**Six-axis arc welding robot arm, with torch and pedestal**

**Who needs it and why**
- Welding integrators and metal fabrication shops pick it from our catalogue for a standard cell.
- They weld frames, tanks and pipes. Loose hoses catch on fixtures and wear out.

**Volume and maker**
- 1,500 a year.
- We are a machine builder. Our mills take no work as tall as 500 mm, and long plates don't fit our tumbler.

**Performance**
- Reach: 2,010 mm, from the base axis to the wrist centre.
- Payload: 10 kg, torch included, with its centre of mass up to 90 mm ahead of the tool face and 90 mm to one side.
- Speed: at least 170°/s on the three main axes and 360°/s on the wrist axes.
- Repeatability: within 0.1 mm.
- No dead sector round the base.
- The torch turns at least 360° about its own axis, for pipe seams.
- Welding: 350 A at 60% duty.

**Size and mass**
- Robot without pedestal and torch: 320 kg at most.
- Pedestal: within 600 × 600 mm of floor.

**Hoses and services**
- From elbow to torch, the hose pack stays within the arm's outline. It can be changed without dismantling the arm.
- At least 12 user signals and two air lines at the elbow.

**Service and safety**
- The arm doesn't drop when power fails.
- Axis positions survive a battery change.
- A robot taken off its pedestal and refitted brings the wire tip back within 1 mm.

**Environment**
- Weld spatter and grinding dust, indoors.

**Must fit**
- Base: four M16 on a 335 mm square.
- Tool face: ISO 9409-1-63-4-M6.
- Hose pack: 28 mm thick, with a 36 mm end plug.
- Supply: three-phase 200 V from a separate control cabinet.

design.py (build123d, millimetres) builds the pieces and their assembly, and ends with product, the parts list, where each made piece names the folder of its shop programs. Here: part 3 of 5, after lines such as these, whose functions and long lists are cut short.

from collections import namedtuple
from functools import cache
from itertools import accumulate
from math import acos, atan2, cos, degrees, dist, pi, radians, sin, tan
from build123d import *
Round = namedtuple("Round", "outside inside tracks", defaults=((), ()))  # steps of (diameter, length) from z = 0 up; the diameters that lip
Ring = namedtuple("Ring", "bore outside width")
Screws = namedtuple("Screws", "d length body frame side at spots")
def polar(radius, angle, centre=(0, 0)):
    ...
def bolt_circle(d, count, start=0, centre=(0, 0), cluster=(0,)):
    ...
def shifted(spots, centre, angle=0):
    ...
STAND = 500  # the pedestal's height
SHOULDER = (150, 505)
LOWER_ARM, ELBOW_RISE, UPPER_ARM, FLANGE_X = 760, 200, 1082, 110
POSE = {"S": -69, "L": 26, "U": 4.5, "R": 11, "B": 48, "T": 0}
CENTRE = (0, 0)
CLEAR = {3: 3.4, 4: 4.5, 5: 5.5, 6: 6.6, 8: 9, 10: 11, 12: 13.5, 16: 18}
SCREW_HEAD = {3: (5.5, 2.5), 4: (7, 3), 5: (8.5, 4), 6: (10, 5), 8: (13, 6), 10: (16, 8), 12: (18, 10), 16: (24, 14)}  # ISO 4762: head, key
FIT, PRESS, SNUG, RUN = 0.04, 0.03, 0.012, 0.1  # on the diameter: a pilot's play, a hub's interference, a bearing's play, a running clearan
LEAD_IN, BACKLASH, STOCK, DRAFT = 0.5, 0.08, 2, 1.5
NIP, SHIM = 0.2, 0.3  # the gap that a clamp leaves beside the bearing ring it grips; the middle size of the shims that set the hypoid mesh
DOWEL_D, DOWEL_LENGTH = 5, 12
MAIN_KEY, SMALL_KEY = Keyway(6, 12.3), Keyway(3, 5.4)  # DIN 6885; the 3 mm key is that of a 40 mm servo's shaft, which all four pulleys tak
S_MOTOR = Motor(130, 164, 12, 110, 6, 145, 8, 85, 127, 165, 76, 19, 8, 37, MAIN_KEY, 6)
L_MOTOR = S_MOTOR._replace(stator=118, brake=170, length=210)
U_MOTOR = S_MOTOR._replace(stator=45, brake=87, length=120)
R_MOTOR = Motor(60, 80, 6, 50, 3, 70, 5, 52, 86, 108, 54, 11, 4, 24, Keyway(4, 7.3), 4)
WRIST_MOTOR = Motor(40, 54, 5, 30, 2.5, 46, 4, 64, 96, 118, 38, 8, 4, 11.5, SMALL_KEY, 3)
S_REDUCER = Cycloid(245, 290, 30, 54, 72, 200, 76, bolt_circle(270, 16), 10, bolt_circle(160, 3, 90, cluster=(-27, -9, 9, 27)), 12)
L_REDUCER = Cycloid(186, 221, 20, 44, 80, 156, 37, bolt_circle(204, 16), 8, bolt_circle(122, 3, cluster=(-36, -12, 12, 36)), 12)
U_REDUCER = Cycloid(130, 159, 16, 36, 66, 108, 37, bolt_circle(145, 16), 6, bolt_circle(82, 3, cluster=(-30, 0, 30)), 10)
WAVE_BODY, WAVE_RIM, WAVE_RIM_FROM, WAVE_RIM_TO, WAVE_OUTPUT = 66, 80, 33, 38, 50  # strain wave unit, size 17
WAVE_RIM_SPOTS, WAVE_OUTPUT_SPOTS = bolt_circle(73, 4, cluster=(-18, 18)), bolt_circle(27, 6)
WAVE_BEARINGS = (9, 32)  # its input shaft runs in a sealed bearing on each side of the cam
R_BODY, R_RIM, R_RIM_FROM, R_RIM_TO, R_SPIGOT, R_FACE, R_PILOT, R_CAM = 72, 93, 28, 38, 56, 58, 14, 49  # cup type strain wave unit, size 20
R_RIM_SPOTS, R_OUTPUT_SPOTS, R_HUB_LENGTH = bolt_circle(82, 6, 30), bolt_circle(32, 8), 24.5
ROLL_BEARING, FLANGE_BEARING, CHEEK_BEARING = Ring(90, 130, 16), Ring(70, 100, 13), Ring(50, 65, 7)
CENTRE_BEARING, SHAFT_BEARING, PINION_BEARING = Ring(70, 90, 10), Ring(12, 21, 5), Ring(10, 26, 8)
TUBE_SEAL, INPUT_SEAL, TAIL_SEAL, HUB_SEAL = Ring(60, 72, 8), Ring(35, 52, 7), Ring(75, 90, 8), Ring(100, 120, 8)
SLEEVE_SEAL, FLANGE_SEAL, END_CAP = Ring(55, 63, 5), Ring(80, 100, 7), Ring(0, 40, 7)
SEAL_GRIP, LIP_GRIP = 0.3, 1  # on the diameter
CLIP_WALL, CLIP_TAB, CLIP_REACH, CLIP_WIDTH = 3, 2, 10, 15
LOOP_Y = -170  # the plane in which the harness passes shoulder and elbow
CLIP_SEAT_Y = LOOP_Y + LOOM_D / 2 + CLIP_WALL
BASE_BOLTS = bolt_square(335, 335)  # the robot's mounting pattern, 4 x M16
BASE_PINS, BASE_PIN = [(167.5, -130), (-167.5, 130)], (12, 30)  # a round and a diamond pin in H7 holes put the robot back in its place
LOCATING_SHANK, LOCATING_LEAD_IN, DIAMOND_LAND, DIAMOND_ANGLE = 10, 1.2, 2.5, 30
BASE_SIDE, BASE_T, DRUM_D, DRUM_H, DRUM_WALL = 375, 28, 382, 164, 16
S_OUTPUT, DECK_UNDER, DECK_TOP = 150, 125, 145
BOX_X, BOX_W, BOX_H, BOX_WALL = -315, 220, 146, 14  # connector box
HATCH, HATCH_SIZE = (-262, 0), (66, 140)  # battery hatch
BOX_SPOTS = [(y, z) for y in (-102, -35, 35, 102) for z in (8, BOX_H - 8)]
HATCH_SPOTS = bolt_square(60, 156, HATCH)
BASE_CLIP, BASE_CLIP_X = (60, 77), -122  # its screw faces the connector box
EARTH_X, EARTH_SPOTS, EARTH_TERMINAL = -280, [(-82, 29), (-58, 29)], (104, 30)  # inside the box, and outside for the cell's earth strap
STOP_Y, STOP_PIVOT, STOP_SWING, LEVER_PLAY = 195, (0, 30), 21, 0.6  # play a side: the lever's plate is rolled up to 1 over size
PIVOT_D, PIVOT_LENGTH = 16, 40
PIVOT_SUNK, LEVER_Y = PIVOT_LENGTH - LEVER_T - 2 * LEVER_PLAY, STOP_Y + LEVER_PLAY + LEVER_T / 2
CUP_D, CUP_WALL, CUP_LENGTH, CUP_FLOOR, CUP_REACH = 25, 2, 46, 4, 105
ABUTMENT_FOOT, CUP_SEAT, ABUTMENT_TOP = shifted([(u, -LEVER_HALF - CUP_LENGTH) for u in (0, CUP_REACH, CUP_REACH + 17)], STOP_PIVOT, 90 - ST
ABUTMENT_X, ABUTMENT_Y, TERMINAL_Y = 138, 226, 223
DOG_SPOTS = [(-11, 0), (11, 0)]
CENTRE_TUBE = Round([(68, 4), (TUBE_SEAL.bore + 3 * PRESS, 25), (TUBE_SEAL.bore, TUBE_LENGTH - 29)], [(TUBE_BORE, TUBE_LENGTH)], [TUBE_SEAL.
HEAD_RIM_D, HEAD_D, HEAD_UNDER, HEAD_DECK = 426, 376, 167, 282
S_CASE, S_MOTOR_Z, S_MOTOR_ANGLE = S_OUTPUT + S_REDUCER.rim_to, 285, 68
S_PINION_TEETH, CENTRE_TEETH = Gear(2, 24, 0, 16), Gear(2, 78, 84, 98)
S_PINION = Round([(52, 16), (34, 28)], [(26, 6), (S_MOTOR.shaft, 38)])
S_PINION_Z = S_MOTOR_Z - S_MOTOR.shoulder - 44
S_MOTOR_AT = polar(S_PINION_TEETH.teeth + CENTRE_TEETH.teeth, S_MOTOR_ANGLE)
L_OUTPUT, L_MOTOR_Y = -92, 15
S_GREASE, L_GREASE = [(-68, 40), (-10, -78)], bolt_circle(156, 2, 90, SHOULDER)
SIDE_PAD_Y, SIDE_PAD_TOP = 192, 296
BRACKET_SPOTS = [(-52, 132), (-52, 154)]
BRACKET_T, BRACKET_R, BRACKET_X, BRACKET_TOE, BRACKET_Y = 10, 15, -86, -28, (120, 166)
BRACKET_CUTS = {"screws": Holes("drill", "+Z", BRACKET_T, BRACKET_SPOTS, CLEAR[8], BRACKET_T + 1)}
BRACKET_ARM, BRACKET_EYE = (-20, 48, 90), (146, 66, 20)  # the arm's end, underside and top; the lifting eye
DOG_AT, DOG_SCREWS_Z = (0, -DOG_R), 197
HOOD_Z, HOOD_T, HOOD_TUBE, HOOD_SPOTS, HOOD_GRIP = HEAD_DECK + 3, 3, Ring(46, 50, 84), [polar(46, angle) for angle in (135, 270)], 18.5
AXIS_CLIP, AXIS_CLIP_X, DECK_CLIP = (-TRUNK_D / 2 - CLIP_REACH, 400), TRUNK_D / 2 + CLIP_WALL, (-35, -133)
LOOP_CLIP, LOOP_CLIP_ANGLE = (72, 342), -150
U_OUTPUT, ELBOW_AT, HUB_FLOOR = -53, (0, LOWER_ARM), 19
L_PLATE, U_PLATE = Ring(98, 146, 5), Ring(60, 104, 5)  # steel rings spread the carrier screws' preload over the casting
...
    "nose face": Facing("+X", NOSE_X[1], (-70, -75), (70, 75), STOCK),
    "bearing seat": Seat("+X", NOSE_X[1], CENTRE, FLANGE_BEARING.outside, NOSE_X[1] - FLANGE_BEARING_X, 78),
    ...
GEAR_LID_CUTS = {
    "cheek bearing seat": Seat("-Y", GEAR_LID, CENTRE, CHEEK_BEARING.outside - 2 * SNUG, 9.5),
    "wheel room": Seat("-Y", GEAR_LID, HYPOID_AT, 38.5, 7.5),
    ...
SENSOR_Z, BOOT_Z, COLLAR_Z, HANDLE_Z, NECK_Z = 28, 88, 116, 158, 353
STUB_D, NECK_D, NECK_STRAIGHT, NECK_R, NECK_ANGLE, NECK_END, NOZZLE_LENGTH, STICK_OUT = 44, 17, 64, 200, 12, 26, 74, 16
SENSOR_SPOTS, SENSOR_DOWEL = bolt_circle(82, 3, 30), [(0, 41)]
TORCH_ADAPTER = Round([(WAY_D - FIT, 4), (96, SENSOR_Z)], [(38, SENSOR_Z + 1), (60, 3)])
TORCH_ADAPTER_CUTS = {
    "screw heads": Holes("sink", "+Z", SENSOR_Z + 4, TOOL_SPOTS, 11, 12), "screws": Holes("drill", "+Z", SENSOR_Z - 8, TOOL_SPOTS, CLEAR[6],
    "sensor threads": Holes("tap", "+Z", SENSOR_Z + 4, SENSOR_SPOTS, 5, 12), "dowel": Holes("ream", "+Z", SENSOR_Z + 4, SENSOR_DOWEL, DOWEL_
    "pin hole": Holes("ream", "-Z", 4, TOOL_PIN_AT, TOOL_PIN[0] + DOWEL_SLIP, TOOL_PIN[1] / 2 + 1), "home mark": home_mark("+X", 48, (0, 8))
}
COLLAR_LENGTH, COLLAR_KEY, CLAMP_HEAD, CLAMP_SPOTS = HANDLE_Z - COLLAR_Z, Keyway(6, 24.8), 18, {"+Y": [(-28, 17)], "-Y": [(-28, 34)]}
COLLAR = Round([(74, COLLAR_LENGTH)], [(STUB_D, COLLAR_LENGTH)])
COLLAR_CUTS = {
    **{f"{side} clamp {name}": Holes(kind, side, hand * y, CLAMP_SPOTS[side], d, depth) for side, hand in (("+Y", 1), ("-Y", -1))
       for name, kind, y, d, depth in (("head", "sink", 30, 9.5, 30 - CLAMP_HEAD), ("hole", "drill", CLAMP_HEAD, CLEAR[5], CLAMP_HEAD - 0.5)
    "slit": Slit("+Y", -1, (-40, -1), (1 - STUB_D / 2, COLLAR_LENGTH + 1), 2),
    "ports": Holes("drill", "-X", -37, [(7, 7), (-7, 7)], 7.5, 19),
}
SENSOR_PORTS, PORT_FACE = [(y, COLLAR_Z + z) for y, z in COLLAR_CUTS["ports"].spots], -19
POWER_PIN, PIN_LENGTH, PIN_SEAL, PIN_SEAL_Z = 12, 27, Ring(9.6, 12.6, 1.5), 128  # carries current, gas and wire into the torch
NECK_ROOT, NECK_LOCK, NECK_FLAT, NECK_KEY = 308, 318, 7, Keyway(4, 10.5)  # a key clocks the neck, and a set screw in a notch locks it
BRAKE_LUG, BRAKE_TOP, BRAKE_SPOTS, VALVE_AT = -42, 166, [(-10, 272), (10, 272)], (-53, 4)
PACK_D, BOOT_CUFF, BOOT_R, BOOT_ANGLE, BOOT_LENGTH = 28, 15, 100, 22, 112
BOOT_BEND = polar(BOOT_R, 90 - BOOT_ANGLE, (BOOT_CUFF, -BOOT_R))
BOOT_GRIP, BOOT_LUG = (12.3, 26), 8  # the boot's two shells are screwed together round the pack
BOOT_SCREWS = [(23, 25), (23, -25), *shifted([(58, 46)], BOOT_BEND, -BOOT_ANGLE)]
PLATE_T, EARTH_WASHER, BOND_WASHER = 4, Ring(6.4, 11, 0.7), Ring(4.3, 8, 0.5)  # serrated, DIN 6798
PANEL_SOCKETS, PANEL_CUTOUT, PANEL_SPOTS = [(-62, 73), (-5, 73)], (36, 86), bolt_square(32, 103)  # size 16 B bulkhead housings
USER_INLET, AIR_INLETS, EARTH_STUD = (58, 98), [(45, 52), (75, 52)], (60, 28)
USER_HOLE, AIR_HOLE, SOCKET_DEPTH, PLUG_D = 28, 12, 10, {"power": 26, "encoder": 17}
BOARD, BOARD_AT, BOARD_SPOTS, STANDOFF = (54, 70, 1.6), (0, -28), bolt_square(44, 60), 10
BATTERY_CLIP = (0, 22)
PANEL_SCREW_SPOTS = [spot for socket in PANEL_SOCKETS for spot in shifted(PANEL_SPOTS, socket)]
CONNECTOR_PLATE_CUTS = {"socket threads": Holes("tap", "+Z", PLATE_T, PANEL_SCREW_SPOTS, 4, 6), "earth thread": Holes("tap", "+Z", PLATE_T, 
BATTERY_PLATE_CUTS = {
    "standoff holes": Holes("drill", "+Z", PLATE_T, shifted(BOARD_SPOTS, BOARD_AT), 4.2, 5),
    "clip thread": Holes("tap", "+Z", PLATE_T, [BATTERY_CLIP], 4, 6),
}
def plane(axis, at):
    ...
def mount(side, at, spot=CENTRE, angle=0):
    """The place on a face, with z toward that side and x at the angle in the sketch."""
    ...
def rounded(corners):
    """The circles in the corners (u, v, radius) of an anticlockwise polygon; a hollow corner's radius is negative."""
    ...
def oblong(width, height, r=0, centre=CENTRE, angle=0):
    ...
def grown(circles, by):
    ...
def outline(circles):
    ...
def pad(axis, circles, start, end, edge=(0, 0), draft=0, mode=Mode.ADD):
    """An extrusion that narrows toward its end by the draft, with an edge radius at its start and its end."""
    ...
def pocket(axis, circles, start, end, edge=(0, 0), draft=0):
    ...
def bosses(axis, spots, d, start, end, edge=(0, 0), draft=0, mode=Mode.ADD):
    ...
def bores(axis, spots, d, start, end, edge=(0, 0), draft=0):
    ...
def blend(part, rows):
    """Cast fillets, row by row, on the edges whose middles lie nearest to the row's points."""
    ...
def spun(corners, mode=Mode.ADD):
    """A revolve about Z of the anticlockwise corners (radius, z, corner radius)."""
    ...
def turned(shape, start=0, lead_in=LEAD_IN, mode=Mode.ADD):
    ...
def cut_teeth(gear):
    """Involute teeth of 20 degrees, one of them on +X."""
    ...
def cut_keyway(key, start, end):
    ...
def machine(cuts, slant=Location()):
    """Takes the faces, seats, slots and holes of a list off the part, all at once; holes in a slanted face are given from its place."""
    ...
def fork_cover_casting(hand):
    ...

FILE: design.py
def fork_cover(hand):
    with BuildPart() as cover:
        add(fork_cover_casting(hand))
        machine(FORK_COVER_CUTS[hand])
    return cover.part


def make_left_fork_cover():
    return fork_cover(1)


def make_right_fork_cover():
    return fork_cover(-1)


# ---- Wrist
@cache
def wrist_casting():
    with BuildPart() as wrist:
        bosses("X", [CENTRE], NOSE_D, NOSE_X[0], NOSE_X[1] + STOCK, (12, 0))
        pad("Y", WRIST_CASE, CHEEK_IN, GEAR_LID + STOCK, (4, 0))
        pad("Y", [(0, 0, CHEEK_R - 1), (52, 0, 36)], -CHEEK_IN, -54, (4, 4))
        bosses("Y", [CENTRE], 2 * CHEEK_R, -CHEEK_IN - 6, -CHEEK_OUT, (0, 2))
        pad("Y", oblong(30, 30, 5, (69, T_OUTLET_Z + 15)), -34, CHEEK_IN + 6, (4, 0))  # boss of the grease outlet
        bores("X", [CENTRE], 58, 30, 60)
        bores("X", [CENTRE], CROWN_D - STOCK, CROWN_FLOOR + STOCK, 100)
        bores("X", [CENTRE], FLANGE_BEARING.outside - 2 * STOCK, FLANGE_BEARING_X + STOCK, 100)
        bores("Y", [CENTRE], SCREW_WAY - 2 * STOCK, CHEEK_IN - 1, 70)
        bores("Y", [CENTRE], 62, B_OUTPUT - 4, -70)
        blend(wrist, WRIST_BLENDS)
        add(mount("+X", SLEEVE_SEAL_X - 3) * washer(Ring(58, SLEEVE_SEAL.outside + 13, 6)))  # boss of the sleeve's seal
        pad("Y", oblong(20, 34, 5, (47, 41)), CHEEK_IN + 2, CHEEK_IN + 20, (2, 2))  # lug on the nose's shoulder
        bosses("Z", T_GREASE, 14, NOSE_D / 2 - 6, NOSE_D / 2 + 2)
        split(bisect_by=plane("Y", GEAR_LID + STOCK), keep=Keep.TOP)
    return wrist.part


def make_wrist_body():
    with BuildPart() as wrist:
        add(wrist_casting())
        machine(WRIST_CUTS)
    return wrist.part


def make_gear_lid():
    with BuildPart() as lid:
        pad("Y", WRIST_CASE, GEAR_LID, CHEEK_OUT)
        machine(GEAR_LID_CUTS)
    return lid.part


# ---- Turned pieces and gears
def round_piece(shape, cuts=None, teeth=None, key=None):
    with BuildPart() as piece:
        turned(shape)
        if teeth:
            cut_teeth(teeth)
        if key:
            cut_keyway(key, 0, sum(length for _, length in shape.outside))
        machine(cuts or {})
    return piece.part


def make_centre_tube():
    return round_piece(CENTRE_TUBE)


def make_s_pinion():
    return round_piece(S_PINION, teeth=S_PINION_TEETH, key=MAIN_KEY)


def make_r_pinion():
    return round_piece(R_PINION, R_PINION_CUTS, R_PINION_TEETH)


def make_r_wheel():
    return round_piece(R_WHEEL, R_WHEEL_CUTS, R_WHEEL_TEETH)


def make_scissor_wheel():
    return round_piece(SCISSOR_WHEEL, SCISSOR_CUTS, SCISSOR_TEETH)


def make_scissor_spring():
    return washer(Ring(SPRING_D - 2 * SPRING_WIRE, SPRING_D, SPRING_FITTED))  # as fitted, without its coils


def make_roll_shaft():
    return round_piece(ROLL_SHAFT, ROLL_SHAFT_CUTS)


def make_roll_hub():
    return round_piece(ROLL_HUB, ROLL_HUB_CUTS)


def make_roll_retainer():
    return round_piece(ROLL_RETAINER, ROLL_RETAINER_CUTS)


def make_guide_bush():
    return round_piece(GUIDE_BUSH)


def make_guide_tube():
    with BuildPart() as tube:
        with BuildSketch():
            Circle(GUIDE_D / 2)
            Circle(GUIDE_D / 2 - GUIDE_WALL, mode=Mode.SUBTRACT)
        extrude(amount=GUIDE_X[1] - GUIDE_X[0])
    return tube.part


def make_trunnion():
    return round_piece(TRUNNION, TRUNNION_CUTS)


def make_twist_shaft():
    return round_piece(TWIST_SHAFT, TWIST_SHAFT_CUTS, TWIST_TEETH)


def make_twist_wheel():
    return round_piece(TWIST_WHEEL, TWIST_WHEEL_CUTS, WHEEL_TEETH)


def make_pinion_cartridge():
    return round_piece(CARTRIDGE, CARTRIDGE_CUTS)


def make_tool_flange():
    return round_piece(FLANGE, FLANGE_CUTS)


def make_nose_ring():
    return round_piece(NOSE_RING, NOSE_RING_CUTS)

def make_torch_adapter():
    return round_piece(TORCH_ADAPTER, TORCH_ADAPTER_CUTS)


def make_torch_collar():
    return round_piece(COLLAR, COLLAR_CUTS, key=COLLAR_KEY)


# ---- Sheet pieces
def plate(circles, thickness, holes=(), windows=(), cuts=None):
    with BuildPart() as sheet:
        pad("Z", circles, 0, thickness)
        for d, spots in holes:
            bores("Z", spots, d, 0, thickness)
        for window in windows:
            pocket("Z", window, 0, thickness)
        machine(cuts or {})
    return sheet.part


def make_side_plate():
    return plate(oblong(*SIDE_PLATE), SHEET_T, [(CLEAR[4], SIDE_PLATE_SPOTS)])


def make_user_plate():
    return plate(rounded(USER_PLATE), PLATE_T, [(CLEAR[4], USER_SPOTS), (USER_HOLE + 0.4, [USER_SOCKET]), (AIR_HOLE + 0.4, AIR_OUTLETS)])


def make_connector_plate():
    holes = [(CLEAR[6], BOX_SPOTS), (USER_HOLE + 0.4, [USER_INLET]), (AIR_HOLE + 0.4, AIR_INLETS)]
    windows = [oblong(*PANEL_CUTOUT, 2, spot) for spot in PANEL_SOCKETS]
    return plate(oblong(BOX_W, BOX_H - 1, 4, (0, BOX_H / 2)), PLATE_T, holes, windows, CONNECTOR_PLATE_CUTS)


def make_battery_plate():
    return plate(oblong(84, 172, 8), PLATE_T, [(CLEAR[4], shifted(HATCH_SPOTS, (-HATCH[0], 0)))], cuts=BATTERY_PLATE_CUTS)


def make_motor_plate():
    slots = [[(u + slide, v, CLEAR[4] / 2) for slide in (-1.5, 1.5)] for u, v in MOTOR_PLATE_SPOTS]  # they tension the belt
    return plate(oblong(*MOTOR_PLATE[:2], 8), MOTOR_PLATE[2], [(WRIST_MOTOR.pilot + 0.3, [CENTRE])], slots, MOTOR_PLATE_CUTS)


def washer(ring):
    return plate([(0, 0, ring.outside / 2)], ring.width, [(ring.bore, [CENTRE])])


def load_plate(ring, c):
    return plate([(0, 0, ring.outside / 2)], ring.width, [(ring.bore, [CENTRE]), (CLEAR[c.carrier_screw], c.carrier_spots)])


def make_l_load_plate():
    return load_plate(L_PLATE, L_REDUCER)


def make_u_load_plate():
    return load_plate(U_PLATE, U_REDUCER)


def make_crown_shim():
    return plate([(0, 0, 38.5)], SHIM, [(SLEEVE_SEAL.bore + 0.4, [CENTRE]), (CLEAR[4], CROWN_SPOTS)])


def make_zero_mark():
    """A notch in each end points at the gauge hole."""
    u, v = ZERO_BLOCK[0] / 2, ZERO_BLOCK[1] / 2
    end = [(u, v, 2), (1.5, v, 0.3), (0, v - 2, 0.3), (-1.5, v, 0.3), (-u, v, 2)]
    return plate(rounded([(hand * a, hand * b, r) for hand in (1, -1) for a, b, r in end]), ZERO_BLOCK[2], [(CLEAR[4], ZERO_SPOTS)])


def bracket_upright(foot):
    """The upright leg's outline (y, height), down to the height `foot`."""
    (inner, outer), (end, under, top) = BRACKET_Y, BRACKET_ARM
    return rounded([(inner, foot, 0), (outer, foot, 0), (outer, top, 8), (end, top, 8), (end, under, 8), (inner, under, 6)])


def make_transport_bracket():
    back, heel, top = BRACKET_X, BRACKET_X + BRACKET_T, BRACKET_ARM[2]
    with BuildPart() as bracket:
        pad("Y", rounded([(back, 0, BRACKET_R + BRACKET_T), (BRACKET_TOE, 0, 0), (BRACKET_TOE, BRACKET_T, 0),
                          (heel, BRACKET_T, BRACKET_R), (heel, top, 0), (back, top, 0)]), BRACKET_ARM[0], BRACKET_Y[1])
        pad("X", bracket_upright(0), back, BRACKET_TOE, mode=Mode.INTERSECT)
        machine(BRACKET_CUTS)
        bores("X", [BRACKET_EYE[:2]], BRACKET_EYE[2], back, heel)
    return bracket.part


def make_battery_board():
    return plate(oblong(*BOARD[:2]), BOARD[2], [(3.2, BOARD_SPOTS)])


# ---- Bought motors: z = 0 is the mounting face, the shaft points down, key and sockets toward +X
def cut_square(side, across_corners, start, end):
    with BuildPart() as body:
        pad("Z", oblong(side, side), start, end)
        bosses("Z", [CENTRE], across_corners, start, end, mode=Mode.INTERSECT)
    add(body.part)


def motor_sockets(m):
    """Mouth (x, z) of the power socket and of the encoder socket."""
    return (m.square / 2 + 4, (m.stator + m.brake) / 2), (m.cap / 2 + (10 if m.square > 100 else 4), (m.brake + m.length) / 2)


def stator(m):
    spots, relief = bolt_circle(m.circle, 4, 45), SCREW_HEAD[m.screw][0] / 2 + 1
    with BuildPart() as case:
        cut_square(m.square, m.corner, 0, m.stator)
        bosses("Z", [CENTRE], m.pilot - FIT, 0, -m.spigot, (0, LEAD_IN))
        for u, v in spots:
            pocket("Z", [(u, v, relief), (1.4 * u, 1.4 * v, relief + m.square / 7)], m.flange, m.stator)
        bores("Z", spots, CLEAR[m.screw], 0, m.flange)
        bores("Z", [CENTRE], m.shaft + 6 + RUN, -m.spigot, m.stator)
        bores("Z", [CENTRE], m.square / 2 + 1, 8, m.stator - 6)
    return case.part


def rotor(m):
    tip = -m.shoulder - m.reach
    with BuildPart() as shaft:
        turned(Round([(m.shaft - FIT / 2, m.reach), (m.shaft + 6, m.shoulder + 8 + RUN), (m.square / 2, m.stator - 14 - 2 * RUN),
                      (m.shaft + 6, m.brake - m.stator + 6), (m.shaft / 2, 10)]), tip)
        pad("X", [(0, tip + 1 + m.key.width / 2, m.key.width / 2 - FIT / 2), (0, -m.shoulder - m.key.width, m.key.width / 2 - FIT / 2)], 0, m.key.reach - 0.2)
        bores("Z", [CENTRE], m.end_screw, tip, tip + 3.5 * m.end_screw)
    return shaft.part


def brake(m):
    (x, z), _ = motor_sockets(m)
    with BuildPart() as case:
        cut_square(m.square - 2, m.circle - SCREW_HEAD[m.screw][0] - 1, m.stator, m.brake)
        if m.square > 100:
            for angle in (0, 90, 180):  # cooling ribs
                for step in (-32, -19, -6, 6, 19, 32):
                    pocket("Z", oblong(14, 7, 2, polar(m.square / 2, 90 + angle + step), 90 + angle + step), m.stator + 6, m.brake)
            spun([(m.cap / 2 + 6, m.brake, 0), (m.square / 2 + 2, m.brake - 16, 0), (m.square / 2 + 2, m.brake, 0)], Mode.SUBTRACT)
            bosses("X", [(0, z)], 30, m.square / 2 - 16, x)
            bores("X", [(0, z)], 22, x - 8, x)
        else:
            pad("X", oblong(13, 12, 1, (0, z)), m.square / 2 - 6, x)
        bores("Z", [CENTRE], m.shaft + 7, m.stator, m.brake)
    return case.part


def encoder(m):
    _, (x, z) = motor_sockets(m)
    with BuildPart() as cap:
        pad("Z", [(*spot, m.cap / 5) for spot in bolt_circle(0.65 * m.cap, 8, 22.5)], m.brake, m.length, (0, m.cap / 20), 3)
        pad("X", oblong(m.cap / 3, 0.7 * (m.length - m.brake), 1, (0, z)), m.cap / 3, x)
        if m.square > 100:
            bores("X", [(0, z)], 14, x - 8, x)
        bores("Z", [CENTRE], m.shaft / 2 + 1, m.brake, m.brake + 11)
    return cap.part


def angle_plug(d, spigot):
    """An angled round plug: it enters along -z, and its lead leaves toward +X."""
    with BuildPart() as plug:
        turned(Round([(spigot, 8), (d + 3, d / 3), (d, d)]), -8, 1)
        bosses("X", [(0, 0.8 * d)], d - 4, 0, d, (0, 1))
        bosses("X", [(0, 0.8 * d)], 0.6 * d, d, 1.6 * d, (0, 1), 4)
    return plug.part


def make_power_plug():
    return angle_plug(PLUG_D["power"], 22)


def make_encoder_plug():
    return angle_plug(PLUG_D["encoder"], 14)


# ---- Bought reducers: z = 0 is the output face, the input lies above; their teeth are not drawn
def o_ring_z(c):
    return c.rim_to + 8


def o_ring_bore(c):
    return c.pilot - 3.2  # squeezes the 2 mm cord by a fifth


def cycloid_case(c):
    with BuildPart() as case:
        turned(Round([(c.pilot - 2, c.rim_from - 4), (c.rim, c.rim_to - c.rim_from), (c.pilot - RUN, c.height - c.rim_to)],
                     [(c.carrier + RUN, 14), (c.carrier - 10 + RUN, c.height - 32), (c.carrier + RUN, 14)]), 4)
        turned(Round([(c.pilot + 1, 2.8)], [(o_ring_bore(c), 2.8)]), o_ring_z(c) - 1.4, 0, Mode.SUBTRACT)
        bores("Z", c.rim_spots, CLEAR[c.rim_screw], c.rim_from, c.rim_to)
    return case.part


def cycloid_carrier(c):
    with BuildPart() as carrier:
        turned(Round([(c.carrier - RUN, 18 - FIT), (c.carrier - 10, c.height - 32 + 2 * FIT), (c.carrier - FIT, 14 - FIT)], [(c.bore, c.height)]))
        bores("Z", c.carrier_spots, c.carrier_screw, 0, 2 * c.carrier_screw)
    return carrier.part


def input_gear(length):
    with BuildPart() as gear:
        turned(Round([(22, 14), (18, length - 68), (INPUT_SEAL.bore, 54)], [(11, length - 47), (CLEAR[6], 9), (S_MOTOR.shaft, 38)], [INPUT_SEAL.bore]))
        cut_keyway(MAIN_KEY, length - 38, length)
    return gear.part


def make_s_centre_gear():
    with BuildPart() as gear:
        turned(Round([(S_REDUCER.bore - RUN, 24), (92, CENTRE_TEETH.start - S_REDUCER.height), (160, 14), (76, 8),
                      (CENTRE_BEARING.bore + SNUG, CENTRE_BEARING.width)], [(63, 68)]), S_REDUCER.height - 24)
        cut_teeth(CENTRE_TEETH)
    return gear.part


def make_wave_case():
    with BuildPart() as case:
        turned(Round([(WAVE_BODY - FIT, WAVE_RIM_FROM - 3), (WAVE_RIM, WAVE_RIM_TO - WAVE_RIM_FROM)],
                     [(WAVE_OUTPUT + RUN, 4), (57, 6), (WAVE_OUTPUT + RUN, 18.5), (SHAFT_BEARING.outside, 5.5), (60, 1)]), 3, 0.3)
        bores("Z", WAVE_RIM_SPOTS, CLEAR[3], WAVE_RIM_FROM, WAVE_RIM_TO)
    return case.part


def make_wave_output():
    with BuildPart() as output:
        turned(Round([(WAVE_OUTPUT - FIT, 7 + FIT), (57 - RUN, 6 - 2 * FIT), (WAVE_OUTPUT - FIT, 17 + FIT)]), lead_in=0.3)
        turned(Round([(18.5, 1), (SHAFT_BEARING.outside, SHAFT_BEARING.width), (48, 16)]), WAVE_BEARINGS[0] - 1, 0, Mode.SUBTRACT)
        bores("Z", WAVE_OUTPUT_SPOTS, 5, 0, 10)
    return output.part


def make_r_reducer_case():
    with BuildPart() as case:
        turned(Round([(R_BODY, R_RIM_FROM - 2), (R_RIM, R_RIM_TO - R_RIM_FROM), (R_SPIGOT - FIT, 3)],
                     [(R_FACE + RUN, 3), (64, 8), (R_FACE + RUN, 15), (R_CAM + 2 + RUN, 13)]), 2, 0.3)
        bores("Z", R_RIM_SPOTS, CLEAR[5], R_RIM_FROM, R_RIM_TO)
    return case.part


def make_r_flexspline():
    """The cup with the output flange, which is the inner ring of the unit's crossed roller bearing."""
    with BuildPart() as output:
        turned(Round([(R_FACE - FIT, 5 + FIT), (64 - RUN, 8 - 2 * FIT), (R_FACE - FIT, 3 + FIT), (R_CAM + 2, 21)], [(R_PILOT, 16), (R_CAM, 21)]), lead_in=0.3)
        bores("Z", R_OUTPUT_SPOTS, 6, 0, 9)
    return output.part


def make_r_wave_generator():
    """z = 0 bears on the motor shaft's shoulder."""
    return round_piece(Round([(21, 12), (R_CAM - RUN, 9), (21, R_HUB_LENGTH - 21)], [(R_MOTOR.shaft, R_HUB_LENGTH)]), key=R_MOTOR.key)


def make_b_wave_generator():
    shoulder = PULLEY_Y + B_OUTPUT
    with BuildPart() as cam:
        journal = SHAFT_BEARING.bore, SHAFT_BEARING.width
        turned(Round([journal, (14.5, 8), (48 - RUN, 9), (14.5, 1), journal, (8 - FIT / 2, 11.5)]), WAVE_BEARINGS[0], 0.3)
        pad("X", [(0, shoulder + z, SMALL_KEY.width / 2 - FIT / 2) for z in (3, 9)], 0, SMALL_KEY.reach - 0.2)
        bores("Z", [CENTRE], 3, shoulder + 2, shoulder + 11.5)
    return cam.part


def make_hypoid_pinion():
    with BuildPart() as pinion:
        turned(Round([(10.5, PINION_HEAD), (12.2, HYPOID_Y - PINION_TIP_Y - PINION_HEAD), (PINION_SHANK, PINION_END)]), PINION_TIP_Y - HYPOID_Y, 0.3)
        bores("Z", [CENTRE], 3, PINION_END - 9.5, PINION_END)
    return pinion.part


def make_crown_wheel():
    """z = 0 is the face that bears on its shim; the teeth lie below, round the rim."""
    with BuildPart() as wheel:
        turned(Round([(CROWN_D, 20.5), (77, 1)], [(68, 6), (SLEEVE_SEAL.bore + FIT, 15.5)]), -21.5)
        bores("Z", CROWN_SPOTS, 4, -11, 0)
    return wheel.part


# ---- Standard parts
def raceway(b, play=0):
    land = b.bore + 0.325 * (b.outside - b.bore) + play
    return [(land, (b.width + play) / 3), (land - b.width ** 2 / 80, (b.width - 2 * play) / 3), (land, (b.width + play) / 3)]


def inner_ring(b):
    with BuildPart() as ring:
        turned(Round(raceway(b), [(b.bore, b.width)]), lead_in=b.width / 40)
    return ring.part


def outer_ring(b):
    """The outer ring with its balls or rollers."""
    with BuildPart() as ring:
        turned(Round([(b.outside, b.width)], raceway(b, FIT)), lead_in=b.width / 40)
    return ring.part


def lip_seal(s):
    """DIN 3760, as moulded: oversize outside, and undersize at the lip; its open side, toward +z, faces the grease."""
    shaft, rim, w, wall = s.bore / 2, (s.outside + SEAL_GRIP) / 2, s.width, s.width / 5
    with BuildPart() as seal:
        spun([(r, z, 0) for r, z in ((shaft + 0.5, 0), (rim - 0.3, 0), (rim, 0.3), (rim, w - 0.3), (rim - 0.3, w), (rim - wall, w), (rim - wall, wall),
                                     (shaft + wall + 0.5, wall), (shaft + wall, 0.9 * w), (shaft + 0.5, 0.9 * w), (shaft - LIP_GRIP / 2, 0.7 * w))])
    return seal.part


def make_wave_washer():
    """At its free height."""
    swing = (WAVE_FREE - WAVE_WASHER.width) / 2
    with BuildPart() as spring:
        with BuildLine() as rims:
            for d in WAVE_WASHER[:2]:
                Spline(*[(*polar(d / 2, angle), swing * (1 - cos(radians(WAVES * angle)))) for angle in range(0, 360, 15)], periodic=True)
        add(Solid.extrude(Face.make_surface_from_curves(*rims.edges()), (0, 0, WAVE_WASHER.width)))
    return spring.part


def o_ring(bore, cord=2):
    with BuildPart() as ring:
        Torus((bore + cord) / 2, cord / 2)
    return ring.part


def make_end_cap():
    with BuildPart() as cap:
        turned(Round([(END_CAP.outside + SEAL_GRIP, END_CAP.width)]))  # a steel cup under a 0.8 rubber skin, drawn as one
        bores("Z", [CENTRE], END_CAP.outside - 5, 2, END_CAP.width)
    return cap.part


def blanking_cap(d, wall):
    """Its bead springs out behind the wall."""
    with BuildPart() as cap:
        turned(Round([(1.08 * d + 0.5, 3), (1.02 * d, wall + 0.5), (d + 5, 1.5)]), -wall - 3.5)
        bores("Z", [CENTRE], d - 5, -wall - 3.5, -1)
    return cap.part


def grommet(bore, hole, wall, bead=0):
    with BuildPart() as ring:
        turned(Round([(hole + bead, bead)] * bool(bead) + [(hole, wall + 1), (hole + 5, 2)], [(bore, bead + wall + 3)]), -bead - wall - 1)
    return ring.part


@cache
def cap_screw(d, length):
    head, key = SCREW_HEAD[d]
    with BuildPart() as screw:
        turned(Round([(d, length)]), -length, d / 10)
        bosses("Z", [CENTRE], head, 0, d, (0, d / 10))
        with BuildSketch(Plane.XY.offset(d)):
            RegularPolygon(key / 2, 6, major_radius=False)
        extrude(amount=-0.55 * d, mode=Mode.SUBTRACT)
    return screw.part


def cut_socket(key, top, depth):
    pocket("Z", [(*spot, 0) for spot in bolt_circle(key / cos(pi / 6), 6)], top - depth, top)


def set_screw(d):
    with BuildPart() as screw:
        turned(Round([(d, 16)]), -16)
        cut_socket(d / 2, 0, 2 + d / 4)
    return screw.part


def make_pivot_screw():
    """A shoulder screw, ISO 7379; z = 0 is its shoulder."""
    with BuildPart() as screw:
        turned(Round([(12, 18), (PIVOT_D - FIT, PIVOT_LENGTH), (24, 11)]), -18)
        cut_socket(8, PIVOT_LENGTH + 11, 6)
    return screw.part


def make_end_screw():
    """Countersunk M3 x 10; z = 0 is the top of its head."""
    with BuildPart() as screw:
        spun([(0, -10, 0), (1.2, -10, 0), (1.5, -9.7, 0), (1.5, -1.86, 0), (3.36, 0, 0), (0, 0, 0)])
        cut_socket(2, 0, 1.2)
    return screw.part


def make_end_washer():
    with BuildPart() as disc:
        spun([(END_WASHER.bore / 2, -END_WASHER.width, 0), (END_WASHER.outside / 2, -END_WASHER.width, 0), (END_WASHER.outside / 2, 0, 0.5),
              (3.36, 0, 0), (END_WASHER.bore / 2, END_WASHER.bore / 2 - 3.36, 0)])
    return disc.part


def make_pulley():
    low, high = PULLEY_LANE
    with BuildPart() as pulley:
        turned(PULLEY, lead_in=0.3)
        gaps = [Pos(0, 0, low) * Rot(0, 0, 360 * k / PULLEY_TEETH) * outline(PULLEY_GAP) for k in range(PULLEY_TEETH)]
        extrude(gaps, high - low, dir=(0, 0, 1), mode=Mode.SUBTRACT)
        fillet([edge for edge in pulley.edges().filter_by(Axis.Z) if abs(dist(tuple(edge @ 0)[:2], CENTRE) - PULLEY_D / 2) < 0.01], 0.4)
        cut_keyway(SMALL_KEY, 0, PULLEY_LENGTH)
    return pulley.part


def dowel(d, length):
    return round_piece(Round([(d, length)]))


def make_base_pin():
    """The shank is pressed in until the head seats on the pedestal, at z = 0."""
    with BuildPart() as pin:
        bosses("Z", [CENTRE], LOCATING_SHANK + PRESS, 0, -BASE_PIN[1] / 2)
        bosses("Z", [CENTRE], BASE_PIN[0] - FIT, 0, BASE_PIN[1] / 2)
        ends = pin.edges().group_by(Axis.Z)
        chamfer(ends[0] + ends[-1], LOCATING_LEAD_IN)
    return pin.part


def make_diamond_pin():
    """X points along the line between the two pins; the head bears only across it, on two lands."""
    r, land = BASE_PIN[0] / 2, DIAMOND_LAND / 2
    relief = [(land, -r), (r + 1, -r), (r + 1, r), (land, r), (land + r * tan(radians(DIAMOND_ANGLE)), 0)]
    with BuildPart() as pin:
        add(make_base_pin())
        for hand in (1, -1):
            pocket("Z", [(hand * u, hand * v, 0) for u, v in relief], 0, BASE_PIN[1] / 2)
    return pin.part


def make_key():
    return plate([(0, v, SMALL_KEY.width / 2 - FIT / 4) for v in (-2.5, 2.5)], 3)


def belt(axis):
    """z = 0 is the pulleys' hub face; the belt runs from the driven pulley along +X."""
    wheels = [(x, 0, PULLEY_D / 2) for x in (0, BELT_SPAN[axis])]
    with BuildPart() as loop:
        pad("Z", grown(wheels, BELT_T), 5, 5 + BELT_WIDTH)  # without its teeth
        pocket("Z", wheels, *PULLEY_LANE)
    return loop.part


def p_clip(d, screw=6):
    """A rubber-lined clip, DIN 3016: its screw at the origin, the bundle along X."""
    eye = (d / 2 + CLIP_REACH, d / 2 + CLIP_WALL)
    with BuildPart() as clip:
        bosses("X", [eye], d + 2 * CLIP_WALL, -CLIP_WIDTH / 2, CLIP_WIDTH / 2, (1, 1))
        pad("Z", [(0, 0, 6.4), (6.4, eye[0] - 1, 0), (-6.4, eye[0] - 1, 0)], 0, CLIP_TAB)
        bores("X", [eye], d, -CLIP_WIDTH, CLIP_WIDTH)
        bores("Z", [CENTRE], CLEAR[screw], 0, CLIP_TAB)
    return clip.part


def make_panel_socket():
    with BuildPart() as socket:
        pad("Z", oblong(43, 113, 4), 0, 4)
        pad("Z", oblong(43, 93, 5), 4, 28)
        pad("Z", oblong(PANEL_CUTOUT[0] - 2, PANEL_CUTOUT[1] - 2, 2), 0, -SOCKET_DEPTH)
        pocket("Z", oblong(35, 85, 3), 20, 28)
        pad("Z", oblong(24, 100, 4, (13, 0)), 12, 18)  # locking lever
        bores("Z", PANEL_SPOTS, CLEAR[4], 0, 4)
        bores("Z", PANEL_SPOTS, 8, 4, 28)
    return socket.part


def bulkhead(d, height):
    """A socket or air union that a nut holds in a panel; z = 0 is the panel's face."""
    with BuildPart() as union:
        turned(Round([(d, SOCKET_DEPTH), (d + 7, 4), (d + 3, height - 4)]), -SOCKET_DEPTH, 1)
        bores("Z", [CENTRE], d - 6, height - 4, height)
    return union.part


def lock_nut(d):
    with BuildPart() as nut:
        with BuildSketch():
            RegularPolygon(d / 2 + 2.5, 6, major_radius=False)
            Circle(d / 2, mode=Mode.SUBTRACT)
        extrude(amount=4)
    return nut.part


def pack_connector(play=0):
    """The plug, or with play its socket; z = 0 is the socket's mouth, and the pack leaves toward +z."""
    with BuildPart() as plug:
        turned(Round([(POWER_PIN - FIT / 2 + play / 5, PACK_PIN + 10 * play), (PACK_PLUG_D - RUN + play, PACK_PLUG_DEPTH)]), -PACK_PLUG_DEPTH - PACK_PIN - 10 * play, LEAD_IN * (not play))
        for spots, d in ((CONTROL_PINS, 2.5), (AIR_NIPPLE, 5)):
            bosses("Z", spots, d + play, -PACK_PLUG_DEPTH, -PACK_PLUG_DEPTH - 9 - 10 * play)
    return plug.part


def make_pack_plug():
    with BuildPart() as plug:
        add(pack_connector())
        bosses("Z", [CENTRE], PACK_PLUG_D - 2, 0, PACK_PLUG_TAIL, (0, 1))
        turned(Round([(POWER_PIN + 1, 2)], [(PIN_SEAL.bore, 2)]), PACK_SEAL - 1, 0, Mode.SUBTRACT)
        bores("Z", [CENTRE], 6, -PACK_PLUG_DEPTH - PACK_PIN, PACK_PLUG_TAIL)
        bores("Z", AIR_NIPPLE, 2.5, -PACK_PLUG_DEPTH - PACK_PIN, PACK_PLUG_TAIL)
        pocket("X", oblong(PACK_PLUG_D, 6.5, 0, (0, PACK_LOCK)), PACK_FLAT, PACK_PLUG_D)
    return plug.part


def cut_pack_socket(mouth):
    add([mouth * pack_connector(RUN), mouth * mount("+X", PACK_FLAT, (0, PACK_LOCK)) * Solid.make_cylinder(3, 40)], mode=Mode.SUBTRACT)


def make_wire_buffer():
    """z = 0 bears on its carrier; X is the arm's forward side and Y runs up it."""
    mouth, angle, _ = PACK_SOCKETS["supply"]
    with BuildPart() as buffer:
        pad("Z", oblong(92, 176, 10, (-16, 385)), 0, BUFFER_H)
        pad("Z", oblong(40, 44, 6, polar(-20, angle, mouth), angle), 0, BUFFER_H)
        fillet(buffer.edges().group_by(Axis.Z)[-1], 4)
        for socket in BUFFER_SOCKETS.values():
            cut_pack_socket(socket)
        bores("Z", BUFFER_SPOTS, BUFFER_SLEEVE.outside, 0, BUFFER_H)
        bores("Z", BUFFER_SPOTS, BUFFER_WASHER.outside + 1, BUFFER_SLEEVE.width, BUFFER_H)
        bores("X", [BUFFER_PORT], COUPLING_D, -62, -40)
        bores("Z", [COUPLING_LOCK], 6, BUFFER_PORT[1], BUFFER_H)
    return buffer.part


def make_buffer_carrier():
    return plate(CARRIER, CARRIER_T, [(CLEAR[8], EQUIPMENT_SPOTS)], [oblong(44, 140, 15, (-16, 385))], CARRIER_CUTS)


def make_pack_clamp():
    """One half; z = 0 is its back, and the pack runs along X."""
    with BuildPart() as half:
        add(plate(oblong(*PACK_CLAMP, 4), PACK_AXIS, [(CLEAR[6], PACK_CLAMP_SPOTS)]))
        bores("X", [(0, PACK_AXIS)], PACK_GRIP, -PACK_CLAMP[0], PACK_CLAMP[0])
        fillet([edge for edge in half.edges().filter_by(GeomType.CIRCLE) if abs(2 * edge.radius - PACK_GRIP) < 0.01], 2)
    return half.part


def make_clamp_plate():
    return plate(oblong(*PACK_CLAMP, 4), CLAMP_PLATE_T, [(CLEAR[6], PACK_CLAMP_SPOTS)])


def make_buffer_plug():
    with BuildPart() as plug:
        pad("Z", [(-90, BUFFER_PORT[0], 26), (*COUPLING_END, 22)], BUFFER_PORT[1] - 19, BUFFER_PORT[1] + 19, (10, 10))
        bosses("X", [BUFFER_PORT], COUPLING_D, -70, -40, (0, 1))
    return plug.part


@cache
def boot_shells():
    """The moulded branch that grips the hose pack where the control lead leaves it; the pack runs along X and droops toward -Y."""
    fin = [(14, 0, 0), (96, 0, 0), (96, 17, 0), (78, 22, 4), (78, 52, 8), (52, 55, 8), (14, 17, 0)]
    with BuildPart() as boot:
        with BuildLine():
            CenterArc((BOOT_CUFF, -BOOT_R), BOOT_R, 90, -BOOT_ANGLE)
            PolarLine(BOOT_BEND, BOOT_LENGTH, -BOOT_ANGLE)
        with BuildSketch(Plane.YZ.offset(BOOT_CUFF)):
            Circle(PACK_D / 2 + 6)
            Circle(PACK_D / 2 + 2.5, mode=Mode.SUBTRACT)
        sweep()
        with BuildPart(mode=Mode.PRIVATE) as branch:
            pad("Z", rounded(fin), -10, 10, (3, 3))
            bores("X", [CENTRE], PACK_D + 6, 0, BOOT_LENGTH)
        add(Pos(*BOOT_BEND) * Rot(0, 0, -BOOT_ANGLE) * branch.part)
        add(mount("+X", 0) * round_piece(Round([(BUSH_SPIGOT + 7, BOOT_CUFF + 2), (PACK_D + 9, BOOT_GRIP[1] - BOOT_CUFF - 2)],
                                               [(BUSH_SPIGOT + 0.3, BOOT_GRIP[0]), (PACK_GRIP, BOOT_GRIP[1] - BOOT_GRIP[0])])))
        bosses("Z", BOOT_SCREWS[:2], 13, -BOOT_LUG, BOOT_LUG)
        ears = [(z, y, r - 1) for y, z, r in BOOT_SEAT]
        add(mount("+X", -3) * plate(ears, BOOT_FLANGE, [(CLEAR[5], [(z, y) for y, z in BOOT_SPOTS]), (BUSH_SPIGOT + 2, [CENTRE])]))
        bores("X", [CENTRE], BUSH_COLLAR + 0.6, -3, 0)
        bores("X", [(0, 3)], 11, BOOT_CUFF, 200)
        for d, start, end in ((4, -10, 0), (CLEAR[4], 0, BOOT_LUG), (8, BOOT_LUG, 10)):
            bores("Z", BOOT_SCREWS, d, start, end)
    return boot.part.split(Plane.XY, Keep.BOTH)


def make_hose_pack_boot():
    return boot_shells()[1]


def make_boot_cap():
    return boot_shells()[0]


# ---- Bought torch, on z from the flange face
def add_key(key, start, end):
    """A key that stands out of a shank toward +X."""
    pad("X", [(0, z, key.width / 2 - FIT / 4) for z in (start + key.width / 2, end - key.width / 2)], key.reach - 4, key.reach - 0.3)


def make_shock_sensor():
    with BuildPart() as sensor:
        turned(Round([(60 - FIT, 2.5), (96, BOOT_Z - SENSOR_Z), (56, COLLAR_Z - BOOT_Z), (STUB_D - FIT, 20)], [(POWER_PIN, 110.5)]), SENSOR_Z - 2.5, 1)
        cut_pack_socket(SENSOR_SOCKET)
        bores("Z", SENSOR_SPOTS, CLEAR[5], SENSOR_Z, BOOT_Z)
        bores("Z", SENSOR_SPOTS, 10, SENSOR_Z + 20, BOOT_Z)
        bores("Z", SENSOR_DOWEL, DOWEL_D, SENSOR_Z, SENSOR_Z + 7)
        add_key(COLLAR_KEY, COLLAR_Z + 2, COLLAR_Z + 18)
        add(Rot(0, 0, 228) * Solid.make_cylinder(2, 4, Plane.YZ.offset(45).shift_origin((45, 0, BOOT_Z - 12))), mode=Mode.SUBTRACT)  # window of its lamp
        bores("X", SENSOR_PORTS, 8, -STUB_D / 2, PORT_FACE)
        bores("X", SENSOR_PORTS, 5, PORT_FACE, PORT_FACE + 8)
    return sensor.part


def make_sensor_boot():
    with BuildPart() as boot:
        spun([(26.5, BOOT_Z + 1, 0), (47, BOOT_Z + 1, 0), (47, BOOT_Z + 12, 6), (33, BOOT_Z + 17, 2), (39, BOOT_Z + 23, 2),
              (36, COLLAR_Z - 1, 0), (26.5, COLLAR_Z - 1, 0)])  # stretched 5% over the sensor's neck
    return boot.part


def collar_fitting():
    """It reaches through the collar into a port of the shock sensor."""
    with BuildPart() as fitting:
        turned(Round([(5, 6), (7, 19), (8, 11)], [(3.2, 36)]), -6, 0.3)
        with BuildSketch(Plane.XY.offset(19)):
            RegularPolygon(4.5, 6, major_radius=False)
            Circle(2, mode=Mode.SUBTRACT)
        extrude(amount=4)
    return fitting.part


def make_torch_body():
    with BuildPart() as body:
        turned(Round([(STUB_D - FIT, 20), (66, 123), (44, 47), (31, 25)], [(6, 170), (NECK_D, NECK_Z - NECK_ROOT)]), HANDLE_Z - 20, 2)
        turned(Round([(POWER_PIN - FIT / 2, PIN_LENGTH + 3)], [(6, PIN_LENGTH + 3)]), HANDLE_Z - 20 - PIN_LENGTH)
        turned(Round([(POWER_PIN + 1, 2)], [(PIN_SEAL.bore, 2)]), PIN_SEAL_Z - 1, 0, Mode.SUBTRACT)
        add_key(COLLAR_KEY, HANDLE_Z - 17, HANDLE_Z - 1)
        cut_keyway(NECK_KEY, NECK_ROOT, NECK_Z)
        bores("Y", [(0, NECK_LOCK)], 6, 0, 30)
        bores("X", BRAKE_SPOTS, 4, BRAKE_LUG, BRAKE_LUG + 23)
    return body.part


def make_wire_brake():
    with BuildPart() as box:
        pad("Y", rounded([(-26, BRAKE_TOP, 0), (-26, 280, 0), (BRAKE_LUG, 280, 2), (BRAKE_LUG, 264, 0), (-72, 264, 3), (-72, 232, 0),
                          (-82, 226, 3), (-82, 198, 3), (-64, 182, 0), (-64, BRAKE_TOP, 3)]), -20, 24, (1, 1))
        for z, length in ((172, 20), (248, 42)):  # the valve's seat and the cylinder are narrower than the middle
            for start, end in ((-21, -10), (18, 25)):
                pocket("Y", oblong(50, length, 2, (-70, z)), start, end)
        bores("Z", [CENTRE], 66, HANDLE_Z, 290)
        bores("X", BRAKE_SPOTS, CLEAR[4], BRAKE_LUG, 0)
        bores("Z", [VALVE_AT], 8, BRAKE_TOP, BRAKE_TOP + 10)
    return box.part


def make_brake_valve():
    with BuildPart() as coil:
        pad("Z", oblong(20, 22, 2, VALVE_AT), BRAKE_TOP, BRAKE_TOP - 17, (0, 1.5))
        bosses("Z", [VALVE_AT], 8, BRAKE_TOP, BRAKE_TOP + 8, (0, LEAD_IN))
    return coil.part


def neck_end():
    return Pos(-NECK_R, 0, NECK_Z + NECK_STRAIGHT) * Rot(0, -NECK_ANGLE, 0) * Pos(NECK_R, 0, NECK_END)

def make_torch_neck():
    with BuildPart() as neck:
        with BuildLine(Plane.XZ):
            Line((0, NECK_ROOT), (0, NECK_Z + NECK_STRAIGHT))
            CenterArc((-NECK_R, NECK_Z + NECK_STRAIGHT), NECK_R, 0, NECK_ANGLE)
            bent = polar(NECK_R, NECK_ANGLE, (-NECK_R, NECK_Z + NECK_STRAIGHT))
            Line(bent, polar(NECK_END + 24, NECK_ANGLE + 90, bent))
        with BuildSketch(Plane.XY.offset(NECK_ROOT)):
            Circle(NECK_D / 2)
            Circle(3, mode=Mode.SUBTRACT)
        sweep()
        add_key(NECK_KEY, NECK_ROOT + 2, NECK_ROOT + 22)
        pocket("Y", oblong(NECK_D, 6.5, 0, (0, NECK_LOCK)), NECK_FLAT, NECK_D)
    return neck.part


def make_gas_nozzle():
    with BuildPart() as nozzle:
        spun([(NECK_D / 2, 0, 0), (14, 0, 1), (14, 12, 0), (13, 13, 0), (13, 48, 20), (8, NOZZLE_LENGTH, 0), (6.5, NOZZLE_LENGTH, 0),
              (11, 48, 0), (11, 26, 0), (6, 26, 0), (6, 24, 0), (NECK_D / 2, 24, 0)])
    return nozzle.part


def make_contact_tip():
    """The tip with its gas ports and the wire that stands out of it."""
    with BuildPart() as tip:
        turned(Round([(6, 10), (10, 20), (7, NOZZLE_LENGTH - 46), (1.2, STICK_OUT + 2)]), 14, 0.3)
        bores("Z", [CENTRE], 4, 14, 36)
        bores("X", [(0, 32)], 2.5, -6, 6)
    return tip.part


BASE = Pos(0, 0, STAND) * Rot(0, 0, -90)
HEAD = BASE * Rot(0, 0, POSE["S"])
ARM = HEAD * Pos(SHOULDER[0], 0, SHOULDER[1]) * Rot(0, POSE["L"], 0)
ELBOW = ARM * Pos(0, 0, LOWER_ARM) * Rot(0, POSE["U"], 0)
UPPER = ELBOW * Pos(0, 0, ELBOW_RISE) * Rot(POSE["R"], 0, 0)
WRIST = UPPER * Pos(UPPER_ARM, 0, 0) * Rot(0, POSE["B"], 0)
TOOL = WRIST * mount("+X", FLANGE_X, angle=90 + POSE["T"])
LINK = {"base": BASE, "head": HEAD, "lower arm": ARM, "elbow": ELBOW, "upper arm": UPPER, "wrist": WRIST, "flange": TOOL}

MOTORS = {"S": S_MOTOR, "L": L_MOTOR, "U": U_MOTOR, "R": R_MOTOR, "B": WRIST_MOTOR, "T": WRIST_MOTOR}
MOTOR = {
    "S": HEAD * mount("+Z", S_MOTOR_Z, S_MOTOR_AT, S_MOTOR_ANGLE + 90),
    "L": HEAD * mount("+Y", L_MOTOR_Y, SHOULDER, 180),
    "U": ELBOW * mount("+Y", U_MOTOR_Y, CENTRE, 180),
    "R": ELBOW * mount("-X", BULKHEAD[0], LOBE_AT),
    "B": UPPER * mount("+Y", -PRONG_FLOOR, MOTOR_AT["B"], BELT_ANGLE["B"]),
    "T": UPPER * mount("-Y", PRONG_FLOOR, MOTOR_AT["T"], BELT_ANGLE["T"]),
}
CASE = {
    "S": HEAD * mount("+Z", S_OUTPUT), "L": HEAD * mount("+Y", L_OUTPUT, SHOULDER), "U": ELBOW * mount("+Y", U_OUTPUT),
    "R": ELBOW * mount("-X", R_OUTPUT, LOBE_AT), "B": UPPER * mount("-Y", B_OUTPUT, BEND_AT),
}
R_PINION_ANGLE = 180 - (POSE["R"] + SCISSOR_TURN / 2) * R_WHEEL_TEETH.teeth / R_PINION_TEETH.teeth
OUTPUT = {
    "S": BASE * mount("+Z", S_OUTPUT), "L": ARM * mount("+Y", L_OUTPUT, CENTRE, 90), "U": ARM * mount("+Y", U_OUTPUT, ELBOW_AT, 90),
    "R": ELBOW * mount("-X", R_OUTPUT, LOBE_AT, R_PINION_ANGLE), "B": WRIST * mount("-Y", B_OUTPUT),
}
INPUT_LENGTH = {"L": L_MOTOR_Y - L_MOTOR.shoulder - L_OUTPUT - 4, "U": U_MOTOR_Y - U_MOTOR.shoulder - U_OUTPUT - 4}
S_PINION_AT = MOTOR["S"] * Pos(0, 0, S_PINION_Z - S_MOTOR_Z)
R_INPUT, R_PINION_AT, R_WHEEL_AT = MOTOR["R"] * mount("-Z", -R_MOTOR.shoulder), OUTPUT["R"] * mount("-Z", 3), UPPER * mount("+X", R_WHEEL_X, CENTRE, 180)
SCISSOR_AT = R_WHEEL_AT * mount("+Z", R_WHEEL_TEETH.end, CENTRE, SCISSOR_TURN)
SPRING_PLACES = [R_WHEEL_AT * Rot(0, 0, angle) * mount("+Y", -SPRING_FITTED / 2, (SPRING_R, R_WHEEL_TEETH.end)) for angle in SPRING_ANGLES]
STOP_LEVER = BASE * mount("+Y", STOP_Y + LEVER_PLAY, STOP_PIVOT, 90 - STOP_SWING)  # it lies on the buffer that it was last thrown to
BASE_PIN_SEATS = [BASE * Pos(x, y, 0) * Rot(0, 0, degrees(atan2(y, x))) for x, y in BASE_PINS]
CUP_SEATS = [Pos(hand * CUP_SEAT[0], LEVER_Y, CUP_SEAT[1]) * Rot(0, hand * (STOP_SWING - 90), 0) for hand in (1, -1)]  # on the base
HOOD_MOUTH = HEAD * Pos(0, 0, HOOD_Z + HOOD_T + HOOD_TUBE.width)
COLLAR_AT = TOOL * Pos(0, 0, COLLAR_Z)
TWIST_INPUT = WRIST * mount("+Y", GEAR_FLOOR + 0.5, CENTRE, HYPOID_ANGLE)
HYPOID = WRIST * mount("+Y", HYPOID_Y, HYPOID_AT, WHEEL_ANGLE)
WHEEL_AT = HYPOID * Pos(0, 0, PAIR_WIDTH - WHEEL_BELL)
CROWN_AT = TOOL * Pos(0, 0, FLANGE_BEARING_X - FLANGE_X - SHIM)
PULLEYS = {
    "B rotor": MOTOR["B"] * mount("-Z", -WRIST_MOTOR.shoulder), "T rotor": MOTOR["T"] * mount("-Z", -WRIST_MOTOR.shoulder),
    "B input": UPPER * mount("-Y", -PULLEY_Y, BEND_AT), "T input": WRIST * mount("+Y", PULLEY_Y, CENTRE, HYPOID_ANGLE),
}
SHAFT_ENDS = {**{body: place * Pos(0, 0, PULLEY_LENGTH + END_WASHER.width) for body, place in PULLEYS.items()},
              "T pinion": WHEEL_AT * Pos(0, 0, WHEEL_LENGTH + END_WASHER.width)}
B_BEARINGS = [CASE["B"] * Pos(0, 0, z) for z in WAVE_BEARINGS]
SHAFT_BEARINGS = [UPPER * mount("+Y", y, BEND_AT) for y in (GEAR_LID + 1, PULLEY_Y - SHAFT_BEARING.width)]
PINION_BEARINGS = [WRIST * mount("+Y", y, HYPOID_AT) for y in (HYPOID_Y, HYPOID_Y + PINION_BEARING.width)]
TRUNK_CLIPS = [BASE * mount("-X", BASE_CLIP_X, BASE_CLIP), HEAD * mount("-X", AXIS_CLIP_X, AXIS_CLIP, 90)]
TUBE_AT = BASE * Pos(0, 0, DECK_UNDER - 4)
EARTH_FACES = [*(BASE * mount("-X", EARTH_X, spot) for spot in EARTH_SPOTS), BASE * mount("+Y", TERMINAL_Y, EARTH_TERMINAL)]
LOOM_CLIPS = [HEAD * mount("+Z", SIDE_PAD_TOP, DECK_CLIP, 180), HEAD * mount("-Y", CLIP_SEAT_Y, LOOP_CLIP, LOOP_CLIP_ANGLE),
              *[ARM * mount("-Y", CLIP_SEAT_Y, spot, 90) for spot in ARM_CLIPS]]
INLET_AT = ELBOW * mount("+Y", LOOP_Y, INLET, INLET_ANGLE) * Rot(0, -90, 0)
PANEL_X, USER_FACE = BOX_X - PLATE_T, USER_Y + PLATE_T
ROUND_SOCKETS = [BASE * mount("-X", PANEL_X, USER_INLET), ELBOW * mount("+Y", USER_FACE, USER_SOCKET)]
AIR_UNIONS = [BASE * mount("-X", PANEL_X, spot) for spot in AIR_INLETS] + [ELBOW * mount("+Y", USER_FACE, spot) for spot in AIR_OUTLETS]
HATCH_AT = BASE * mount("+Z", BOX_H + 2, HATCH)
BOARD_PLACE = HATCH_AT * mount("-Z", PLATE_T - STANDOFF, BOARD_AT)
BATTERY_CLIP_AT = HATCH_AT * mount("-Z", 0, BATTERY_CLIP, 180)
DOWELS = [(ELBOW, "+X", BARREL_X[1], ROLL_DOWELS), (UPPER, "+X", HUB_X, ARM_DOWEL), (UPPER, "+X", TUBE_X[1], ROOT_DOWEL), (TOOL, "+Z", SENSOR_Z, SENSOR_DOWEL)]
BUFFER_AT = ARM * mount("-Y", BUFFER_Y - CARRIER_T)
BUFFER_SOCKETS = {pack: Pos(*mouth, PACK_AXIS) * Rot(0, 0, angle) * mount("+X", 0, CENTRE, 90) for pack, (mouth, angle, _) in PACK_SOCKETS.items()}  # on the buffer
SENSOR_SOCKET = mount("-Z", SENSOR_Z - 2.5, CENTRE, 90)
PACK_PLUGS = [TOOL * SENSOR_SOCKET, *(BUFFER_AT * socket for socket in BUFFER_SOCKETS.values())]
PACK_CLAMPS = {pack: BUFFER_AT * mount("+Z", PACK_AXIS, polar(reach, angle, mouth), angle) for pack, (mouth, angle, reach) in PACK_SOCKETS.items()}
SET_SCREW_TIPS = [TOOL * mount("+Y", NECK_FLAT, (0, NECK_LOCK)), BUFFER_AT * mount("+Z", BUFFER_PORT[1] + COUPLING_D / 2, COUPLING_LOCK),
                  *(plug * mount("+X", PACK_FLAT, (0, PACK_LOCK)) for plug in PACK_PLUGS)]
COLLAR_PORTS = [TOOL * mount("-X", PORT_FACE, spot) for spot in SENSOR_PORTS]
BOOT_AT = ELBOW * mount("+Y", 0, (BUSH_X - 3, ELBOW_RISE), 180)


def plug_at(axis, kind):
    x, z = motor_sockets(MOTORS[axis])[kind == "encoder"]
    return MOTOR[axis] * mount("+X", x, (0, z), 180 if axis == "L" else 0)


def eye(clip, d):
    """The middle of a clip's eye, with z along what it holds."""
    return clip * mount("+X", 0, (d / 2 + CLIP_REACH, d / 2 + CLIP_WALL))


def on_link(d, length, body, side, at, spots):
    return Screws(d, length, body, LINK[body], side, at, spots)


def rim_screws(axis, c, length, body):
    return Screws(c.rim_screw, length, body, CASE[axis], "-Z", c.rim_from, c.rim_spots)


def motor_screws(axis, length, body, count=4):
    m = MOTORS[axis]
    return Screws(m.screw, length, body, MOTOR[axis], "+Z", m.flange, bolt_circle(m.circle, count, 45))


SCREWS = {
    "base": on_link(16, 50, "base", "+Z", BASE_T - 1, BASE_BOLTS),
    "S carrier": on_link(12, 45, "base", "-Z", DECK_UNDER, S_REDUCER.carrier_spots),
    "base clip": on_link(6, 12, "base", "-X", BASE_CLIP_X - CLIP_TAB, [BASE_CLIP]),
    **{f"stop buffer {k}": Screws(6, 16, "base", BASE * seat, "+Z", CUP_FLOOR, [CENTRE]) for k, seat in enumerate(CUP_SEATS, 1)},
    "connector plate": on_link(6, 12, "base", "-X", PANEL_X, BOX_SPOTS),
    "panel sockets": on_link(4, 8, "base", "-X", PANEL_X - 4, PANEL_SCREW_SPOTS),
    "earth": on_link(6, 12, "base", "-X", EARTH_X - EARTH_WASHER.width, EARTH_SPOTS),
    "earth terminal": on_link(6, 12, "base", "+Y", TERMINAL_Y + EARTH_WASHER.width, [EARTH_TERMINAL]),
    "bond": on_link(4, 6, "base", "+X", BOX_X + BOND_WASHER.width, [EARTH_STUD]),
    "battery plate": on_link(4, 12, "base", "+Z", BOX_H + 2 + PLATE_T, HATCH_SPOTS),
    "battery clip": Screws(4, 6, "base", BATTERY_CLIP_AT, "+Z", CLIP_TAB, [CENTRE]),
    "board": Screws(3, 6, "base", BOARD_PLACE, "+Z", BOARD[2], BOARD_SPOTS),
    "S case": rim_screws("S", S_REDUCER, 40, "head"),
    "dog": on_link(10, 40, "head", "+Z", DOG_SCREWS_Z, shifted(DOG_SPOTS, DOG_AT)),
    "hood": on_link(6, 12, "head", "+Z", HOOD_Z + HOOD_T, HOOD_SPOTS),
    "S motor": motor_screws("S", 25, "head"),
    "S pinion": Screws(6, 20, "S rotor", S_PINION_AT, "-Z", 4, [CENTRE]),
    "S grease": on_link(8, 10, "head", "+Z", HEAD_DECK, S_GREASE),
    "bracket": on_link(8, 25, "head", "+Z", SIDE_PAD_TOP + BRACKET_T, BRACKET_SPOTS),
    "axis clip": on_link(6, 12, "head", "-X", AXIS_CLIP_X - CLIP_TAB, [AXIS_CLIP]),
    "deck clip": on_link(6, 12, "head", "+Z", SIDE_PAD_TOP + CLIP_TAB, [DECK_CLIP]),
    "loop clip": on_link(6, 12, "head", "-Y", CLIP_SEAT_Y - CLIP_TAB, [LOOP_CLIP]),
    "L case": rim_screws("L", L_REDUCER, 40, "head"),
    "L motor": motor_screws("L", 25, "head"),
    "L input": Screws(6, 25, "L rotor", MOTOR["L"], "-Z", -55, [CENTRE]),
    "L grease": on_link(8, 10, "head", "+Y", L_MOTOR_Y, L_GREASE),
    "L carrier": on_link(12, 55, "lower arm", "-Y", L_PLATE_Y - L_PLATE.width, L_CARRIER_SPOTS),
    "U carrier": on_link(10, 55, "lower arm", "-Y", U_PLATE_Y - U_PLATE.width, U_CARRIER_SPOTS),
    "L outlet": on_link(8, 10, "lower arm", "-Y", L_OUTPUT - HUB_FLOOR, [CENTRE]),
    "U outlet": on_link(8, 10, "lower arm", "-Y", U_OUTPUT - HUB_FLOOR, [ELBOW_AT]),
    "arm clips": on_link(6, 12, "lower arm", "-Y", CLIP_SEAT_Y - CLIP_TAB, ARM_CLIPS),
    "zero marks": on_link(4, 10, "lower arm", "+Y", ZERO_Y + ZERO_BLOCK[2], LOWER_ARM_CUTS["zero mark threads"].spots),
    "carrier": on_link(8, 25, "lower arm", "-Y", BUFFER_Y - CARRIER_T, EQUIPMENT_SPOTS),
